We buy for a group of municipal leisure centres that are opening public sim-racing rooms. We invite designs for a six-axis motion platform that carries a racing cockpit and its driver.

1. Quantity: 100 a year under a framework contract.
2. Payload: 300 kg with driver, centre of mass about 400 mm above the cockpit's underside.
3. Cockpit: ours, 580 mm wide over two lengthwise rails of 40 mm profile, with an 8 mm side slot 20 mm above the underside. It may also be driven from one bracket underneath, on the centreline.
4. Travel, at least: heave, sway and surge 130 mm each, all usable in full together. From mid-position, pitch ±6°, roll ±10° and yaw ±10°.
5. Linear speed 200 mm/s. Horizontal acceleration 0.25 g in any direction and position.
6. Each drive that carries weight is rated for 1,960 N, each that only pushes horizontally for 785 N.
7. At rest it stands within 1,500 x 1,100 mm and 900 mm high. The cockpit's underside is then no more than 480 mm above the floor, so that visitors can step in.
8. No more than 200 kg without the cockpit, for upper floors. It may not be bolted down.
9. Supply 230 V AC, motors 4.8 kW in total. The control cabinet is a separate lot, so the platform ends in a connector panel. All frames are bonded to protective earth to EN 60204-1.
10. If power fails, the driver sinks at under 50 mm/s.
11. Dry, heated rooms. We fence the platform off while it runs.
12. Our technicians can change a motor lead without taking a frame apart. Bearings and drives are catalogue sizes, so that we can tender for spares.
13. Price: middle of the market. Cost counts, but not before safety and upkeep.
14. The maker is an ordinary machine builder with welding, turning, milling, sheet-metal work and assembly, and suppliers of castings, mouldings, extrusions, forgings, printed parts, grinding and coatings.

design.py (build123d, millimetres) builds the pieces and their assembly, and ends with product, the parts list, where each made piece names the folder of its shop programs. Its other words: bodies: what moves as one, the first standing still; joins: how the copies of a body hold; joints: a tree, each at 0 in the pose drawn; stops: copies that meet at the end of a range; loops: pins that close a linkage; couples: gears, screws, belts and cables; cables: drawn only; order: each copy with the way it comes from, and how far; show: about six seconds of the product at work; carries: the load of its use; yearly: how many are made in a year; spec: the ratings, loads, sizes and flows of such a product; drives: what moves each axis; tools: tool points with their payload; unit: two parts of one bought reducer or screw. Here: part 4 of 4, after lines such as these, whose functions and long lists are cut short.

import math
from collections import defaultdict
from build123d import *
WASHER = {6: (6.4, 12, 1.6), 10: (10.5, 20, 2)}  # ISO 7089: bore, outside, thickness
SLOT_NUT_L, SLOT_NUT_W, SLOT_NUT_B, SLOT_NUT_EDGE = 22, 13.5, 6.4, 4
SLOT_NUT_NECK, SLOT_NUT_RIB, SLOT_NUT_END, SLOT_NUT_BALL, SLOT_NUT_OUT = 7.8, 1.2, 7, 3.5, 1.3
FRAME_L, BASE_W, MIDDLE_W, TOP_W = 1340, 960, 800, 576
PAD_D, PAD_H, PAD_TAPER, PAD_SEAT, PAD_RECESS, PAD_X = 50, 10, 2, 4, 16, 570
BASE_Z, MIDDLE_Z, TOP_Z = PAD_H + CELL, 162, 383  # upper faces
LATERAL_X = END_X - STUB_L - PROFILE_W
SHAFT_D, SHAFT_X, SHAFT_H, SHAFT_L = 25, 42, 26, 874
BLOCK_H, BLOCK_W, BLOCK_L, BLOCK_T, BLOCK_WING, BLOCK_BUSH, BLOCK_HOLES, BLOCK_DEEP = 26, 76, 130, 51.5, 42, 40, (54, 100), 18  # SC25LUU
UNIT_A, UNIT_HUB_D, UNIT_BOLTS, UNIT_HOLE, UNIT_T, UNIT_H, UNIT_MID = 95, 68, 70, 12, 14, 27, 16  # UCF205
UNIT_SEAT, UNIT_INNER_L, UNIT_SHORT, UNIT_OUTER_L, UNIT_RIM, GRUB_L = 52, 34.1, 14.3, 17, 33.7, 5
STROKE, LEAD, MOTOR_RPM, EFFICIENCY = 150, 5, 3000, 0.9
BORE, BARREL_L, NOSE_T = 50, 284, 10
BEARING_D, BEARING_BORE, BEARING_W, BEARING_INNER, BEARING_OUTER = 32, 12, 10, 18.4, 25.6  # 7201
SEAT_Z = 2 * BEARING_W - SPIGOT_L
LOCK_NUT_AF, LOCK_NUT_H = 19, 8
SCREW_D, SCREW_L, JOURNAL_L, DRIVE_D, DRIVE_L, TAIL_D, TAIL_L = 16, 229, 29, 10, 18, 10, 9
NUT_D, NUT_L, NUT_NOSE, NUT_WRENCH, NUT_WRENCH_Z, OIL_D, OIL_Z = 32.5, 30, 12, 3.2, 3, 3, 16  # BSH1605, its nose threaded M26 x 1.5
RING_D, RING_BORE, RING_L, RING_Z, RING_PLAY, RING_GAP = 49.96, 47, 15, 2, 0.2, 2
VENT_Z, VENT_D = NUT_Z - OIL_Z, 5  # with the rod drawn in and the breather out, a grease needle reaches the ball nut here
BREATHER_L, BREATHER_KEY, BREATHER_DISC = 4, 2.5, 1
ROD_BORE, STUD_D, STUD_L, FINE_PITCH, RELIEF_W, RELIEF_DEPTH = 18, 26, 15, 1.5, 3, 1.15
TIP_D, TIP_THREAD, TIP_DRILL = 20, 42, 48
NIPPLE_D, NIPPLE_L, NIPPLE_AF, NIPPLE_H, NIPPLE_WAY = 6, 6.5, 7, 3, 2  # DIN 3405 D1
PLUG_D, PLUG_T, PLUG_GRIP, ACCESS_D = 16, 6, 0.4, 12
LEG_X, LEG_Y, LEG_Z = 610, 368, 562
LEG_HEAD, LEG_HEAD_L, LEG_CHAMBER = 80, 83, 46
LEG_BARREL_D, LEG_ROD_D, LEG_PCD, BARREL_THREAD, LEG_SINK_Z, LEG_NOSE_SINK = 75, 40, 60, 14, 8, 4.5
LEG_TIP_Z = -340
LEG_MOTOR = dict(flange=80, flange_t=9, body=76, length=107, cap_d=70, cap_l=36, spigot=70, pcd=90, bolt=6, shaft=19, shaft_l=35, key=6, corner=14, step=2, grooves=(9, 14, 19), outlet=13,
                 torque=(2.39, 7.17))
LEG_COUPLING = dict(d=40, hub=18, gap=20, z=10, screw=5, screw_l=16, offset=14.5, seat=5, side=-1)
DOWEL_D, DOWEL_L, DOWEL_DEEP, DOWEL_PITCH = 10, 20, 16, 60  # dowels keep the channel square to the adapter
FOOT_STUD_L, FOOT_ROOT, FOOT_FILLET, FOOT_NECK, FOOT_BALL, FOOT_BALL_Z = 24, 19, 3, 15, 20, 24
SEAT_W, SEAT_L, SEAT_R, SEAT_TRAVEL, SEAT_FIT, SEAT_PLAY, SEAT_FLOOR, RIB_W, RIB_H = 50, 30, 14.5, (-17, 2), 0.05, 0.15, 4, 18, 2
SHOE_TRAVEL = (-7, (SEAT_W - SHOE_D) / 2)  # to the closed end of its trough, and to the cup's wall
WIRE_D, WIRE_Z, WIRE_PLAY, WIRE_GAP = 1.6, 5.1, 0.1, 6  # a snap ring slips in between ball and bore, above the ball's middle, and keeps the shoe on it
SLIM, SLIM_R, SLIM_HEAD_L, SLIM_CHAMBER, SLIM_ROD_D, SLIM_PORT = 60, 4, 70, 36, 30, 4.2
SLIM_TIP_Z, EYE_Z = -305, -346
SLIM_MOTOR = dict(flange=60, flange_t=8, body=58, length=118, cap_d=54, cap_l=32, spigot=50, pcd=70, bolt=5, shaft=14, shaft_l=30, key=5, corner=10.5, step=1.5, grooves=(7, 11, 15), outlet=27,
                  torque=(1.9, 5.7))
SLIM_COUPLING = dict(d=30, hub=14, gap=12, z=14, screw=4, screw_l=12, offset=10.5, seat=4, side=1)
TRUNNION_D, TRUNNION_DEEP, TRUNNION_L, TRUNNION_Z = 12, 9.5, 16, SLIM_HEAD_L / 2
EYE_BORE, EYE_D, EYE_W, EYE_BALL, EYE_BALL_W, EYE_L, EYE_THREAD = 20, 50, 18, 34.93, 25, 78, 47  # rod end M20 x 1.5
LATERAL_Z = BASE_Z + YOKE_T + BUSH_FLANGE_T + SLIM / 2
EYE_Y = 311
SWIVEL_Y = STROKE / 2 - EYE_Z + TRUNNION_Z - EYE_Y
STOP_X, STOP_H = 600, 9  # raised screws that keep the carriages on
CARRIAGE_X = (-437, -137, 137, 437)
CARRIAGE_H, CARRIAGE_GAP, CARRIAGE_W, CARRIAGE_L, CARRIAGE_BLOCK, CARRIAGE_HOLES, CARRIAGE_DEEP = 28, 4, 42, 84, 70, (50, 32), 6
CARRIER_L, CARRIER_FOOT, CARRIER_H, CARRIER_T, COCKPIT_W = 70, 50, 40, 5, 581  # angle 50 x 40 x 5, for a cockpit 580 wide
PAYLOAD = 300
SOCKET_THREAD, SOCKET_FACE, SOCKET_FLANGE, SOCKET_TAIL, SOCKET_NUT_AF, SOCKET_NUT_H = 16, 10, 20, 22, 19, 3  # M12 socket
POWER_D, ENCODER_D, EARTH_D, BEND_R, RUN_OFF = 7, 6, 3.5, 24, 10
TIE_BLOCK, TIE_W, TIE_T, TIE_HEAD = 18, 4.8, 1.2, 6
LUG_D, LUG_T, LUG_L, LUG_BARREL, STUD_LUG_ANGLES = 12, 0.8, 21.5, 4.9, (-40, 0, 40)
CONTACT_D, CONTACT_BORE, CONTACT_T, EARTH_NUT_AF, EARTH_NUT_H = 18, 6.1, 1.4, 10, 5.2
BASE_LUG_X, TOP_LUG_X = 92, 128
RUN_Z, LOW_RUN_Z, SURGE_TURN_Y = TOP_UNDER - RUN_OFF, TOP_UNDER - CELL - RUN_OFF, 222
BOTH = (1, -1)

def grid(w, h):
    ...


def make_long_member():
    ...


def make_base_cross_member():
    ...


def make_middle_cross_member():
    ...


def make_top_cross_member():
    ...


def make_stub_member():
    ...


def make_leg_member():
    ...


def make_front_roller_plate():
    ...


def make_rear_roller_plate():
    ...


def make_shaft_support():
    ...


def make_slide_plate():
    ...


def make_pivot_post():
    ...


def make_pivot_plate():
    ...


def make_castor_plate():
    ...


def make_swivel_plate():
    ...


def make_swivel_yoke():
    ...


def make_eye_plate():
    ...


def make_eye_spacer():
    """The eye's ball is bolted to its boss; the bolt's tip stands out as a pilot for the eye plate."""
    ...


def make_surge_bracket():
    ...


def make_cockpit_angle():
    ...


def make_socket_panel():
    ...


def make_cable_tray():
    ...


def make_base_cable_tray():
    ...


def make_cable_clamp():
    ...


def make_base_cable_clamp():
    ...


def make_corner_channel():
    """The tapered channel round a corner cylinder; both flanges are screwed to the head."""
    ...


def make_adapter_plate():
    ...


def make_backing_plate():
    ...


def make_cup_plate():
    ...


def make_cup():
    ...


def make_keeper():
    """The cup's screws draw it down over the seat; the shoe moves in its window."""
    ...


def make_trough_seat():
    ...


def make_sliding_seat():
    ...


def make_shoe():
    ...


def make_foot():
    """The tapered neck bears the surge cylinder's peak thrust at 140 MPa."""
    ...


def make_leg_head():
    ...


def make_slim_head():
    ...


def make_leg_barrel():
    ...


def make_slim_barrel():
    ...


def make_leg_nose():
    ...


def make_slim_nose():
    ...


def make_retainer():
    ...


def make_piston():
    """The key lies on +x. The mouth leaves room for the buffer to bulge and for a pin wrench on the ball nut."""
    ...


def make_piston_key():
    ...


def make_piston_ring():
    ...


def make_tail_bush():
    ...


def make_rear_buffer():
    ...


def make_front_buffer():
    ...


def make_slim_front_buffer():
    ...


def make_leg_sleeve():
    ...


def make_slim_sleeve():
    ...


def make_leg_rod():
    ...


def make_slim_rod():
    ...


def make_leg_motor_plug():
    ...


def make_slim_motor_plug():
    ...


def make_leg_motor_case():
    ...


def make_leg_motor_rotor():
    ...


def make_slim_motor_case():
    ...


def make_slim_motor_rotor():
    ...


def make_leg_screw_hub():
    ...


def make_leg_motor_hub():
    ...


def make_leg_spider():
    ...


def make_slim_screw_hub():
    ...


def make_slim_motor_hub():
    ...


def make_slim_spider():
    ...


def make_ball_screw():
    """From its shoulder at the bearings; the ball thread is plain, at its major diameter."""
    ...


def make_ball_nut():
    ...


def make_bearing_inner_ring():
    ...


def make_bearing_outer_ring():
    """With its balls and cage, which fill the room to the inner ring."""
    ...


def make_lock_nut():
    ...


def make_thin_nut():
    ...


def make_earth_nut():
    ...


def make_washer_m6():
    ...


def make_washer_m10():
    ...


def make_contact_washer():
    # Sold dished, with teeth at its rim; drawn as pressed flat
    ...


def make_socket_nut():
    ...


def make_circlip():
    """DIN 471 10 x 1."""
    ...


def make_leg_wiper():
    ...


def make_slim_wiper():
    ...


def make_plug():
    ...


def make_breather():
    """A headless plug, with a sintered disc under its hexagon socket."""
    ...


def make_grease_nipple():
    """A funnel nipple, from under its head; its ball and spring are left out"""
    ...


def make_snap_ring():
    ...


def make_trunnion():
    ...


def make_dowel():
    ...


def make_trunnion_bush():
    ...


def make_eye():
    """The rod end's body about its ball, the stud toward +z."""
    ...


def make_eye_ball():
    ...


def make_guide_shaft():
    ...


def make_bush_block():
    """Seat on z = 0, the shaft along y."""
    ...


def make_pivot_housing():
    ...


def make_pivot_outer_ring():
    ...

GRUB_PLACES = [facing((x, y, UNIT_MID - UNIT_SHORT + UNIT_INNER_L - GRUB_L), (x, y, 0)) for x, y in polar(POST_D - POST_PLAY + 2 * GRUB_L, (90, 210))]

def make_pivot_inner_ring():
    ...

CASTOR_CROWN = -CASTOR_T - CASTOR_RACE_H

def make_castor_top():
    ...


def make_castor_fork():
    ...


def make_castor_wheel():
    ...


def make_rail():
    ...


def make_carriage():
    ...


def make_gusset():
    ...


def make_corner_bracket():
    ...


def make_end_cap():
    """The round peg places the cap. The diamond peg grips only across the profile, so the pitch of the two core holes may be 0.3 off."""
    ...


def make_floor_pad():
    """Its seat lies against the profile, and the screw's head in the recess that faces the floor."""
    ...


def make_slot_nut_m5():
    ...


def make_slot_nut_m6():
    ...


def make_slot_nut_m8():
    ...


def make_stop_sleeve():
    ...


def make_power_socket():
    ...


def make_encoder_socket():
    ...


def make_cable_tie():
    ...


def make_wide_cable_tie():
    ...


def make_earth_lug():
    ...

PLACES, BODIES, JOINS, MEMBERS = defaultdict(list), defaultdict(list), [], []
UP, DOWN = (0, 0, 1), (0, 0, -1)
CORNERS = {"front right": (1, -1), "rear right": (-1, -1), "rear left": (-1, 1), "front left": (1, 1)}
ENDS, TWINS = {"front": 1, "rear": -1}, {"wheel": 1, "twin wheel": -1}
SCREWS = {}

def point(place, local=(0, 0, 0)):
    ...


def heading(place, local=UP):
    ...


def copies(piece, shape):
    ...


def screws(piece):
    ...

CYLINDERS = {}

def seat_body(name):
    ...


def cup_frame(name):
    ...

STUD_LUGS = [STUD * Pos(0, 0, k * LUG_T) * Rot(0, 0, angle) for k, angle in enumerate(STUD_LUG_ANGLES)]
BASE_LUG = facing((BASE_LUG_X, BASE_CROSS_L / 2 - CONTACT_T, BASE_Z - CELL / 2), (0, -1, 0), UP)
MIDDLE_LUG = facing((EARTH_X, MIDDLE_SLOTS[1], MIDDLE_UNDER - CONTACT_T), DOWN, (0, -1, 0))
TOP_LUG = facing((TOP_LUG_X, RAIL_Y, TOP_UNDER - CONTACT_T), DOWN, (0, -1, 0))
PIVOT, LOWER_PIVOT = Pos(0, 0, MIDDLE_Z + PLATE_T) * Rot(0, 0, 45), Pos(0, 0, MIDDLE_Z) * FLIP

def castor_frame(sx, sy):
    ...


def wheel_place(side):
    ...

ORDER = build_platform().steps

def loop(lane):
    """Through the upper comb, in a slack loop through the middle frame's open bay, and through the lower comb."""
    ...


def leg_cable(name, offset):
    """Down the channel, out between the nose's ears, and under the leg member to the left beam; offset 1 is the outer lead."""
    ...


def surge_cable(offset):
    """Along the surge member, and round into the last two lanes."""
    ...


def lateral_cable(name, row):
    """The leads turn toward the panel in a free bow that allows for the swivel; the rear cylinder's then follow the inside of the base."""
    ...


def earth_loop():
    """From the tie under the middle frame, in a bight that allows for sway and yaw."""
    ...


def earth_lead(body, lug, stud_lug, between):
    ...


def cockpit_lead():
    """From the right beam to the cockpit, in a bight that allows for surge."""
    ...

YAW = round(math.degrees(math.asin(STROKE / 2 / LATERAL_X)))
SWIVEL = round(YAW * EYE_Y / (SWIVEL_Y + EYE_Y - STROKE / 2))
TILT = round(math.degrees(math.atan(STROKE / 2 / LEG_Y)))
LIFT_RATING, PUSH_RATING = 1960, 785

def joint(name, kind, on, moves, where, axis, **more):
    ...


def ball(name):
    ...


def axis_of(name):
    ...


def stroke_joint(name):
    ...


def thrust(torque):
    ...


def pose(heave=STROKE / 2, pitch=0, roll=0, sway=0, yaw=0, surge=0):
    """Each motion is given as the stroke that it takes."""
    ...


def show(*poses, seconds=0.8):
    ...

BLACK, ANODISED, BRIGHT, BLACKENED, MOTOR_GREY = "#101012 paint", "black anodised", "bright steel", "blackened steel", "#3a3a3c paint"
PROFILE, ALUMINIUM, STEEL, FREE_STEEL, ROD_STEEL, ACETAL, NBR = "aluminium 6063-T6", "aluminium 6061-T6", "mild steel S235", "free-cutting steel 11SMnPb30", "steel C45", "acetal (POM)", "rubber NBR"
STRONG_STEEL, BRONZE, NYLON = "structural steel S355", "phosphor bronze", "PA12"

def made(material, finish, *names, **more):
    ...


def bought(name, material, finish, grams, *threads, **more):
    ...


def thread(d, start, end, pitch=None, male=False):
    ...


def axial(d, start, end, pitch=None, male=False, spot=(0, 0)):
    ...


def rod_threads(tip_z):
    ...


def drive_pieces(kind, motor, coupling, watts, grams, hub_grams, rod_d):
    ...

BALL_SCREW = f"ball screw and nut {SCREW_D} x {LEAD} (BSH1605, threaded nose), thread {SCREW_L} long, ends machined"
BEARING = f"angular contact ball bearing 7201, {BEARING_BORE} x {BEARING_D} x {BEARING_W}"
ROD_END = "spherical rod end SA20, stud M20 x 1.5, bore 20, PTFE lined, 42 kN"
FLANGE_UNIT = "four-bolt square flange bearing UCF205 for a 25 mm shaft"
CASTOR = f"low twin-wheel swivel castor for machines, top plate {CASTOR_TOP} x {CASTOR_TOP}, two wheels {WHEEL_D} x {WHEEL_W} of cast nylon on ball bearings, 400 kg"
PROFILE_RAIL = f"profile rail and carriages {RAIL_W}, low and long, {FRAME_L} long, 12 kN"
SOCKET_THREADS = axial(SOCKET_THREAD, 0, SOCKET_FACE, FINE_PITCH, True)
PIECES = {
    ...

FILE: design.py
    **made(ROD_STEEL, "chrome", "Leg rod", threads=rod_threads(LEG_TIP_Z)),
    **made(ROD_STEEL, "chrome", "Slim rod", threads=rod_threads(SLIM_TIP_Z)),
    **made(ROD_STEEL, BLACKENED, "Foot", threads=[axial(TIP_D, RELIEF_W, FOOT_STUD_L, FINE_PITCH, True)]),
    **made(FREE_STEEL, BLACKENED, "Pivot post", "Eye spacer"),
    **made(BRONZE, "bronze", "Shoe", "Leg sleeve"),
    **made(ACETAL, "black plastic", "Trough seat", "Sliding seat", "Slim sleeve", "Piston key", "Tail bush"),
    **made(NYLON, "black plastic", "Cable clamp", "Base cable clamp"),
    **made(NBR, "black rubber", "Rear buffer", "Front buffer", "Slim front buffer"),
    **drive_pieces("Leg", LEG_MOTOR, LEG_COUPLING, 750, (2150, 850), (66, 55, 15), LEG_ROD_D),
    **drive_pieces("Slim", SLIM_MOTOR, SLIM_COUPLING, 600, (1350, 500), (26, 23, 5), SLIM_ROD_D),
    "Ball screw": bought(BALL_SCREW, "bearing steel", BRIGHT, 370, axial(BEARING_BORE, 2 * BEARING_W - 1, JOURNAL_L, 1, True)),
    "Ball nut": bought(BALL_SCREW, "bearing steel", "grey steel", 160, axial(STUD_D, -NUT_L, -NUT_L - NUT_NOSE, FINE_PITCH, True)),
    "Piston ring": bought(f"split piston guide ring {BORE} x {RING_BORE} x {RING_L}, fabric with PTFE", "phenolic laminate", "#6b5a3c plastic", 4.3, flexible=True),
    "Bearing outer ring": bought(BEARING, "bearing steel", BRIGHT, 25),
    "Bearing inner ring": bought(BEARING, "bearing steel", BRIGHT, 12),
    "Lock nut": bought("bearing lock nut M12 x 1, self-locking", "steel", BLACKENED, 12, axial(BEARING_BORE, 0, LOCK_NUT_H, 1)),
    "Circlip": bought("shaft circlip DIN 471 10 x 1, groove 9.6 x 1.1", "spring steel", BLACKENED, 0.4, flexible=True),
    "Breather": bought(f"sintered breather filter M{VENT_D}, flush", "brass, black nickel plated", BLACKENED, 0.5, axial(VENT_D, 0, -BREATHER_L, male=True)),
    "Grease nipple": bought(f"funnel grease nipple DIN 3405 D1 M{NIPPLE_D} x 1", "steel", BLACKENED, 1.8, axial(NIPPLE_D, 0, -NIPPLE_L, male=True)),
    "Snap ring": bought(f"round wire snap ring for a bore {FOOT_BALL}, wire {WIRE_D}", "spring steel", BLACKENED, 0.9, flexible=True),
    "Dowel": {"bought": f"ISO2338 {DOWEL_D}x{DOWEL_L}"},
    "Plug": bought(f"rubber blanking plug for a {PLUG_D} mm hole, flush", "rubber", "#3a3a3c plastic", 0.8),
    "Trunnion pin": {"bought": f"ISO2338 {TRUNNION_D}x{TRUNNION_L}"},
    "Trunnion bush": bought("flanged composite bush 12 x 14 x 7, flange 20", "mild steel strip with sintered bronze and PTFE lining", "tin-plated steel", 3.4),
    "Eye": bought(ROD_END, "zinc steel", "chrome", 246, axial(TIP_D, EYE_L - EYE_THREAD, EYE_L, FINE_PITCH, True)),
    "Eye ball": bought(ROD_END, "bearing steel", "chrome", 94),
    "Jam nut": {"bought": "ISO4035 M20x1.5", "finish": "zinc steel"},
    "Guide shaft": bought(f"hardened and ground linear shaft {SHAFT_D} h6, {SHAFT_L} long", "hardened shaft steel", "chrome", 3370),
    "Bush block": bought("linear ball bush block SC25LUU, long, 1560 N, 3140 N static", "aluminium", "aluminium", 1200, *[axial(8, 0, -BLOCK_DEEP, spot=spot) for spot in grid(*BLOCK_HOLES)]),
    "Pivot housing": bought(FLANGE_UNIT, "cast iron", BLACK, 640),
    "Pivot outer ring": bought(FLANGE_UNIT, "bearing steel 100Cr6 with rubber seals", BRIGHT, 105),
    "Pivot inner ring": bought(FLANGE_UNIT, "bearing steel 100Cr6", BRIGHT, 86, *[thread(6, point(place), point(place, (0, 0, -GRUB_L))) for place in GRUB_PLACES]),
    **{f"Washer M{d}": {"bought": f"ISO7089 M{d}", "finish": BLACKENED} for d in WASHER},
    "Castor top": bought(CASTOR, "steel", BLACKENED, 195),
    "Castor fork": bought(CASTOR, "steel", BLACKENED, 205),
    "Castor wheel": bought(CASTOR, "PA6", "black plastic", 45),
    "Rail": bought(PROFILE_RAIL, "bearing steel", "chrome", 2850),
    "Carriage": bought(PROFILE_RAIL, "bearing steel", "chrome", 320, *[axial(5, CARRIAGE_H, CARRIAGE_H - CARRIAGE_DEEP, spot=spot) for spot in grid(*CARRIAGE_HOLES)]),
    "Gusset": bought("angle bracket 40 x 40 for slot 8 profile, die-cast, bare screw seats", "aluminium A380", BLACK, 46),
    "Corner bracket": bought("angle bracket 80 x 80, eight holes, for slot 8 profile, die-cast, bare screw seats", "aluminium A380", BLACK, 295),
    "End cap": bought("end cap for profile 40 x 80, slot 8", "PA6-GF30", "black plastic", 13),
    "Floor pad": bought(f"rubber foot {PAD_D} x {PAD_H} with steel washer, for M8", "rubber", "black rubber", 24),
    **{f"Slot nut M{d}": bought(f"T-slot nut for profile, slot 8, M{d}, drop-in with ball, serrated for bonding, steel", "mild steel", "zinc steel", grams, axial(d, SLOT_NUT_RIB, -SLOT_NUT_B))
       for d, grams in ((5, 14.4), (6, 13.9), (8, 12.6))},
    "Stop sleeve": bought(f"steel spacer sleeve 5.3 x 8 x {STOP_H}", "steel", BLACKENED, 2),
    "Power socket": bought("circular connector M12 K-coded, male, 4 + PE, PE on the shell, panel, rear mount, moulded on the lead set, 630 V, 16 A", "brass, nickel plated", "nickel", 24, SOCKET_THREADS),
    "Encoder socket": bought("circular connector M12 A, male, 8 pins, shielded, panel, rear mount, moulded on the lead set, 30 V, 2 A", "brass, nickel plated", "nickel", 21, SOCKET_THREADS),
    "Socket nut": bought("panel nut M16 x 1.5", "brass, nickel plated", "nickel", 2.8, axial(SOCKET_THREAD, 0, SOCKET_NUT_H, FINE_PITCH)),
    "Cable tie": bought(f"cable tie block for slot 8 profile, with a nylon tie {TIE_W} x 100", "PA6", "black plastic", 3),
    "Wide cable tie": bought(f"cable tie block for slot 8 profile, with a nylon tie {TIE_W} x 200", "PA6", "black plastic", 3.3),
    "Contact washer": bought(f"serrated contact washer M6, {CONTACT_D} x {CONTACT_T}", "spring steel", "zinc steel", 2.5),
    "Earth lug": bought("ring terminal 2.5 mm2, M6, serrated", "copper, tinned", "tin", 1.6),
    "Earth nut": {"bought": "ISO4032 M6", "finish": "zinc steel"},
    **{piece: {"bought": f"{standard} M{d}x{length}", "finish": BRIGHT if bright else BLACKENED} for piece, (standard, d, length, bright) in SCREWS.items()},
}

if __name__ == "__main__":
    assembly = Compound(children=[
        *copies("Long member", make_long_member()),  # Long member
        *copies("Base cross member", make_base_cross_member()),  # Base cross member
        *copies("Stub member", make_stub_member()),  # Stub member
        *copies("Gusset", make_gusset()),  # Gusset
        *copies("Slot nut M8", make_slot_nut_m8()),  # Slot nut M8
        *copies("End cap", make_end_cap()),  # End cap
        *copies("Floor pad", make_floor_pad()),  # Floor pad
        *copies("Front roller plate", make_front_roller_plate()),  # Front roller plate
        *copies("Rear roller plate", make_rear_roller_plate()),  # Rear roller plate
        *copies("Slide plate", make_slide_plate()),  # Slide plate
        *copies("Pivot post", make_pivot_post()),  # Pivot post
        *copies("Bush block", make_bush_block()),  # Bush block
        *copies("Guide shaft", make_guide_shaft()),  # Guide shaft
        *copies("Shaft support", make_shaft_support()),  # Shaft support
        *copies("Swivel plate", make_swivel_plate()),  # Swivel plate
        *copies("Trunnion bush", make_trunnion_bush()),  # Trunnion bush
        *copies("Slot nut M6", make_slot_nut_m6()),  # Slot nut M6
        *copies("Slim head", make_slim_head()),  # Slim head
        *copies("Trunnion pin", make_trunnion()),  # Trunnion pin
        *copies("Bearing outer ring", make_bearing_outer_ring()),  # Bearing outer ring
        *copies("Bearing inner ring", make_bearing_inner_ring()),  # Bearing inner ring
        *copies("Retainer", make_retainer()),  # Retainer
        *copies("Rear buffer", make_rear_buffer()),  # Rear buffer
        *copies("Ball screw", make_ball_screw()),  # Ball screw
        *copies("Ball nut", make_ball_nut()),  # Ball nut
        *copies("Tail bush", make_tail_bush()),  # Tail bush
        *copies("Circlip", make_circlip()),  # Circlip
        *copies("Piston", make_piston()),  # Piston
        *copies("Piston ring", make_piston_ring()),  # Piston ring
        *copies("Piston key", make_piston_key()),  # Piston key
        *copies("Slim rod", make_slim_rod()),  # Slim rod
        *copies("Front buffer", make_front_buffer()),  # Front buffer
        *copies("Slim front buffer", make_slim_front_buffer()),  # Slim front buffer
        *copies("Lock nut", make_lock_nut()),  # Lock nut
        *copies("Slim barrel", make_slim_barrel()),  # Slim barrel
        *copies("Slim sleeve", make_slim_sleeve()),  # Slim sleeve
        *copies("Breather", make_breather()),  # Breather
        *copies("Slim nose", make_slim_nose()),  # Slim nose
        *copies("Slim wiper", make_slim_wiper()),  # Slim wiper
        *copies("Eye", make_eye()),  # Eye
        *copies("Eye ball", make_eye_ball()),  # Eye ball
        *copies("Jam nut", make_thin_nut()),  # Jam nut
        *copies("Slim screw hub", make_slim_screw_hub()),  # Slim screw hub
        *copies("Slim spider", make_slim_spider()),  # Slim spider
        *copies("Slim motor case", make_slim_motor_case()),  # Slim motor case
        *copies("Slim motor rotor", make_slim_motor_rotor()),  # Slim motor rotor
        *copies("Slim motor hub", make_slim_motor_hub()),  # Slim motor hub
        *copies("Plug", make_plug()),  # Plug
        *copies("Swivel yoke", make_swivel_yoke()),  # Swivel yoke
        *copies("Socket panel", make_socket_panel()),  # Socket panel
        *copies("Power socket", make_power_socket()),  # Power socket
        *copies("Socket nut", make_socket_nut()),  # Socket nut
        *copies("Encoder socket", make_encoder_socket()),  # Encoder socket
        *copies("Leg motor plug", make_leg_motor_plug()),  # Leg motor plug
        *copies("Slim motor plug", make_slim_motor_plug()),  # Slim motor plug
        *copies("Earth lug", make_earth_lug()),  # Earth lug
        *copies("Earth nut", make_earth_nut()),  # Earth nut
        *copies("Cable tray", make_cable_tray()),  # Cable tray
        *copies("Cable clamp", make_cable_clamp()),  # Cable clamp
        *copies("Base cable tray", make_base_cable_tray()),  # Base cable tray
        *copies("Base cable clamp", make_base_cable_clamp()),  # Base cable clamp
        *copies("Cable tie", make_cable_tie()),  # Cable tie
        *copies("Wide cable tie", make_wide_cable_tie()),  # Wide cable tie
        *copies("Contact washer", make_contact_washer()),  # Contact washer
        *copies("Eye spacer", make_eye_spacer()),  # Eye spacer
        *copies("Middle cross member", make_middle_cross_member()),  # Middle cross member
        *copies("Pivot plate", make_pivot_plate()),  # Pivot plate
        *copies("Pivot housing", make_pivot_housing()),  # Pivot housing
        *copies("Pivot outer ring", make_pivot_outer_ring()),  # Pivot outer ring
        *copies("Pivot inner ring", make_pivot_inner_ring()),  # Pivot inner ring
        *copies("Washer M6", make_washer_m6()),  # Washer M6
        *copies("Washer M10", make_washer_m10()),  # Washer M10
        *copies("Castor plate", make_castor_plate()),  # Castor plate
        *copies("Castor top", make_castor_top()),  # Castor top
        *copies("Castor fork", make_castor_fork()),  # Castor fork
        *copies("Castor wheel", make_castor_wheel()),  # Castor wheel
        *copies("Cup plate", make_cup_plate()),  # Cup plate
        *copies("Cup", make_cup()),  # Cup
        *copies("Keeper", make_keeper()),  # Keeper
        *copies("Trough seat", make_trough_seat()),  # Trough seat
        *copies("Sliding seat", make_sliding_seat()),  # Sliding seat
        *copies("Shoe", make_shoe()),  # Shoe
        *copies("Snap ring", make_snap_ring()),  # Snap ring
        *copies("Eye plate", make_eye_plate()),  # Eye plate
        *copies("Top cross member", make_top_cross_member()),  # Top cross member
        *copies("Leg member", make_leg_member()),  # Leg member
        *copies("Corner bracket", make_corner_bracket()),  # Corner bracket
        *copies("Rail", make_rail()),  # Rail
        *copies("Slot nut M5", make_slot_nut_m5()),  # Slot nut M5
        *copies("Carriage", make_carriage()),  # Carriage
        *copies("Stop sleeve", make_stop_sleeve()),  # Stop sleeve
        *copies("Cockpit angle", make_cockpit_angle()),  # Cockpit angle
        *copies("Surge bracket", make_surge_bracket()),  # Surge bracket
        *copies("Adapter plate", make_adapter_plate()),  # Adapter plate
        *copies("Dowel", make_dowel()),  # Dowel
        *copies("Corner channel", make_corner_channel()),  # Corner channel
        *copies("Backing plate", make_backing_plate()),  # Backing plate
        *copies("Leg head", make_leg_head()),  # Leg head
        *copies("Leg rod", make_leg_rod()),  # Leg rod
        *copies("Leg barrel", make_leg_barrel()),  # Leg barrel
        *copies("Leg sleeve", make_leg_sleeve()),  # Leg sleeve
        *copies("Leg nose", make_leg_nose()),  # Leg nose
        *copies("Leg wiper", make_leg_wiper()),  # Leg wiper
        *copies("Foot", make_foot()),  # Foot
        *copies("Leg screw hub", make_leg_screw_hub()),  # Leg screw hub
        *copies("Leg spider", make_leg_spider()),  # Leg spider
        *copies("Leg motor case", make_leg_motor_case()),  # Leg motor case
        *copies("Leg motor rotor", make_leg_motor_rotor()),  # Leg motor rotor
        *copies("Leg motor hub", make_leg_motor_hub()),  # Leg motor hub
        *copies("Grease nipple", make_grease_nipple()),  # Grease nipple
        *screws("Countersunk screw M5x10"),  # Countersunk screw M5x10
        *screws("Countersunk screw M5x16"),  # Countersunk screw M5x16
        *screws("Countersunk screw M5x45"),  # Countersunk screw M5x45
        *screws("Countersunk screw M6x16"),  # Countersunk screw M6x16
        *screws("Countersunk screw M6x20"),  # Countersunk screw M6x20
        *screws("Set screw M5x10"),  # Set screw M5x10
        *screws("Set screw M6x5"),  # Set screw M6x5
        *screws("Cap screw M3x14"),  # Cap screw M3x14
        *screws("Cap screw M4x12"),  # Cap screw M4x12
        *screws("Bright cap screw M4x12"),  # Bright cap screw M4x12
        *screws("Cap screw M4x16"),  # Cap screw M4x16
        *screws("Cap screw M5x16"),  # Cap screw M5x16
        *screws("Bright cap screw M5x16"),  # Bright cap screw M5x16
        *screws("Cap screw M5x20"),  # Cap screw M5x20
        *screws("Cap screw M5x25"),  # Cap screw M5x25
        *screws("Cap screw M5x90"),  # Cap screw M5x90
        *screws("Cap screw M6x20"),  # Cap screw M6x20
        *screws("Cap screw M8x14"),  # Cap screw M8x14
        *screws("Cap screw M8x20"),  # Cap screw M8x20
        *screws("Cap screw M8x35"),  # Cap screw M8x35
        *screws("Cap screw M10x25"),  # Cap screw M10x25
        *screws("Hex bolt M20x45"),  # Hex bolt M20x45
        *screws("Button screw M5x20"),  # Button screw M5x20
        *screws("Button screw M6x12"),  # Button screw M6x12
        *screws("Button screw M6x16"),  # Button screw M6x16
        *screws("Button screw M6x20"),  # Button screw M6x20
        *screws("Button screw M8x10"),  # Button screw M8x10
        *screws("Button screw M8x14"),  # Button screw M8x14
        *screws("Button screw M8x16"),  # Button screw M8x16
        *screws("Bright button screw M8x16"),  # Bright button screw M8x16
        *screws("Button screw M8x20"),  # Button screw M8x20
    ])

product = {
    "name": "Six-axis sim-racing motion platform",
    "yearly": 100,
    "pieces": PIECES,
    "bodies": dict(BODIES),
    "joins": JOINS,

    "joints": [
        joint("sway", "slide", "base", "slider", (0, 0, BASE_Z + SHAFT_H), (0, 1, 0), range=[-STROKE / 2, STROKE / 2]),
        joint("yaw", "hinge", "slider", "middle frame", point(PIVOT, (0, 0, UNIT_MID)), UP, range=[-YAW, YAW]),
        *[joint(f"{name} swivel", "hinge", "base", f"{name} lateral", (s * LATERAL_X, s * SWIVEL_Y, LATERAL_Z), UP, range=[-SWIVEL, SWIVEL]) for name, s in ENDS.items()],
        joint("rear left seat", "slide", "middle frame", "rear left seat", ball("rear left"), heading(cup_frame("rear left"), (0, 1, 0)), range=list(SEAT_TRAVEL)),
        *[joint(f"{name} shoe", "slide", seat_body(name), f"{name} shoe", ball(name), heading(cup_frame(name), (1, 0, 0)), range=list(SHOE_TRAVEL)) for name in CORNERS],
        # The front right foot's ball gives the tilt; loops close the other three.
        joint("tilt", "ball", "front right shoe", "front right rod", ball("front right"), UP, range=[-TILT, TILT]),
        *[stroke_joint(name) for name in ("front lateral", "rear lateral", *CORNERS, "surge")],
        *[joint(f"{name} screw", "hinge", c["body"], f"{name} screw", point(c["frame"], (0, 0, SEAT_Z - BEARING_W)), heading(c["frame"])) for name, c in CYLINDERS.items()],
        *[joint(f"{name} fork", "hinge", "middle frame", f"{name} fork", point(castor_frame(*c), (0, 0, CASTOR_CROWN)), UP) for name, c in CORNERS.items()],
        *[joint(f"{name} {wheel}", "hinge", f"{name} fork", f"{name} {wheel}", point(castor_frame(*c) * wheel_place(s)), (1, 0, 0)) for name, c in CORNERS.items() for wheel, s in TWINS.items()],
    ],
    "loops": [
        *[{"type": "ball", "between": [f"{name} lateral rod", "middle frame"], "at": [s * LATERAL_X, -s * EYE_Y, LATERAL_Z], "axis": list(UP)} for name, s in ENDS.items()],
        *[{"type": "ball", "between": [f"{name} shoe", f"{name} rod"], "at": ball(name), "axis": list(UP)} for name in CORNERS if name != "front right"],
    ],
    "couples": [{"follows": f"{name} screw", "drive": axis_of(name), "ratio": 360 / LEAD, "between": c["unit"], "unit": True} for name, c in CYLINDERS.items()],
    "stops": [{"joint": axis_of(name), "at": end, "between": c[buffer]} for name, c in CYLINDERS.items() for end, buffer in zip(stroke_joint(name)["range"], ("rear", "front"))],
    "drives": [{"joint": axis_of(name), "by": c["by"], "rated": thrust(c["motor"]["torque"][0]), "peak": thrust(c["motor"]["torque"][1]), "speed": MOTOR_RPM * LEAD / 60, "brake": False}
               for name, c in CYLINDERS.items()],
    # The payload is the cockpit with its driver, on all eight angles and some 400 above them; it is put at their middle
    "tools": [{"on": "Cockpit angle-3", "at": [0, 0, TOP_Z + CARRIAGE_H + CARRIER_T], "payload_kg": PAYLOAD}],
    "carries": [{"on": [f"Cockpit angle-{k + 1}" for k in range(2 * len(CARRIAGE_X))], "newtons": round(PAYLOAD * 9.81)}],
    # Supply: 230 V AC, 25 A, into the control box, a cabinet of its own with breaker, 30 mA type B RCD, filter, contactor, motion controller and seven servo drives.
    # The stop button acts in that box, as a stop of category 1: the drives ramp each axis to rest at 0.17 g, so that sway and surge together make 0.24 g, in 0.15 s from full speed, and after 0.3 s
    #   a timed safety relay disables them and opens the contactor. A trip of one drive, or a power cut, starts the same ramp in the others, on their DC link.
    # Each drive has a brake resistor, and a normally closed dynamic brake relay that shorts its motor once it is off: without power the loaded lifts sink at some 10 mm/s.
    # The controller caps the vector sum of sway and surge at 0.35 g when level, and lowers the cap evenly with roll, to 0.25 g at full roll,
    #   where the high castors would unload at 0.32 g.
    # The surge drive's torque limit is set to 1.9 N m, its motor's rated torque: the peak would overload the pivot's lower bearing.
    # The platform has no brakes, switches, fans or guards: nobody may reach between the frames while it runs.
    # Motor rails: one drive a motor, three phases of 220 V; 4.5 A rated and 13.5 A peak at a corner, 3.6 A and 10.8 A at a horizontal cylinder.
    #   The drive trips on overload. Each motor has a lead 4 x 1 mm2 of 7 mm, whose fourth core earths its cylinder, from its plug to a 16 A male inlet in the panel's lower row.
    # Encoder rails: 5 V, 0.2 A from each drive, with the RS-485 pair, in a shielded lead of 6 mm from the same plug to the inlet above.
    # Sockets from the rear: rear lateral, rear right, rear left, front left, front right, surge, front lateral.
    # Earth: the box's 6 mm2 protective conductor goes under the outer nut of the panel's stud, and each power inlet's PE reaches the bare panel through its shell.
    #   Leads of 2.5 mm2 run from the stud to base, middle frame and top frame; serrated slot nuts bond member to member through the gussets' screws.
    #   One more runs from the top frame's right beam to the cockpit's side slot, as greased carriages are no sure path.
    "cables": [
        *[leg_cable(name, offset) for name in CORNERS for offset in BOTH],
        *[surge_cable(offset) for offset in BOTH],
        *[lateral_cable(name, row) for name in ENDS for row in (0, 1)],
        earth_lead("base", BASE_LUG, STUD_LUGS[0], [["base", point(BASE_LUG, (LUG_L + 3 * EARTH_D, 0, LUG_BARREL / 2 - 3 * EARTH_D)), [0, 1, 0]]]),
        earth_lead("middle frame", MIDDLE_LUG, STUD_LUGS[1], earth_loop()),
        earth_lead("top frame", TOP_LUG, STUD_LUGS[2], [["top frame", [TOP_LUG_X + TIE_BLOCK / 2, SURGE_TURN_Y, RUN_Z], [0.6, -0.8, 0]], *loop(0)]),
        cockpit_lead(),
    ],
    "order": ORDER,
    "show": show(
        pose(),
        pose(pitch=60, surge=60),
        pose(pitch=-60, surge=-60),
        pose(roll=55, sway=60),
        pose(roll=-55, sway=-60),
        pose(pitch=25, roll=25, yaw=55, surge=30),
        pose(heave=120, yaw=-55),
        pose(heave=0),
    ),
    "spec": {"size": [FRAME_L, BASE_W, LEG_Z + LEG_HEAD_L + LEG_MOTOR["length"] + LEG_MOTOR["cap_l"]], "grams": 165000, "volts": 230, "watts": 4800,
             "loads": [{"joint": axis_of(name), "newtons": LIFT_RATING if name in CORNERS else PUSH_RATING} for name in CYLINDERS]},
}
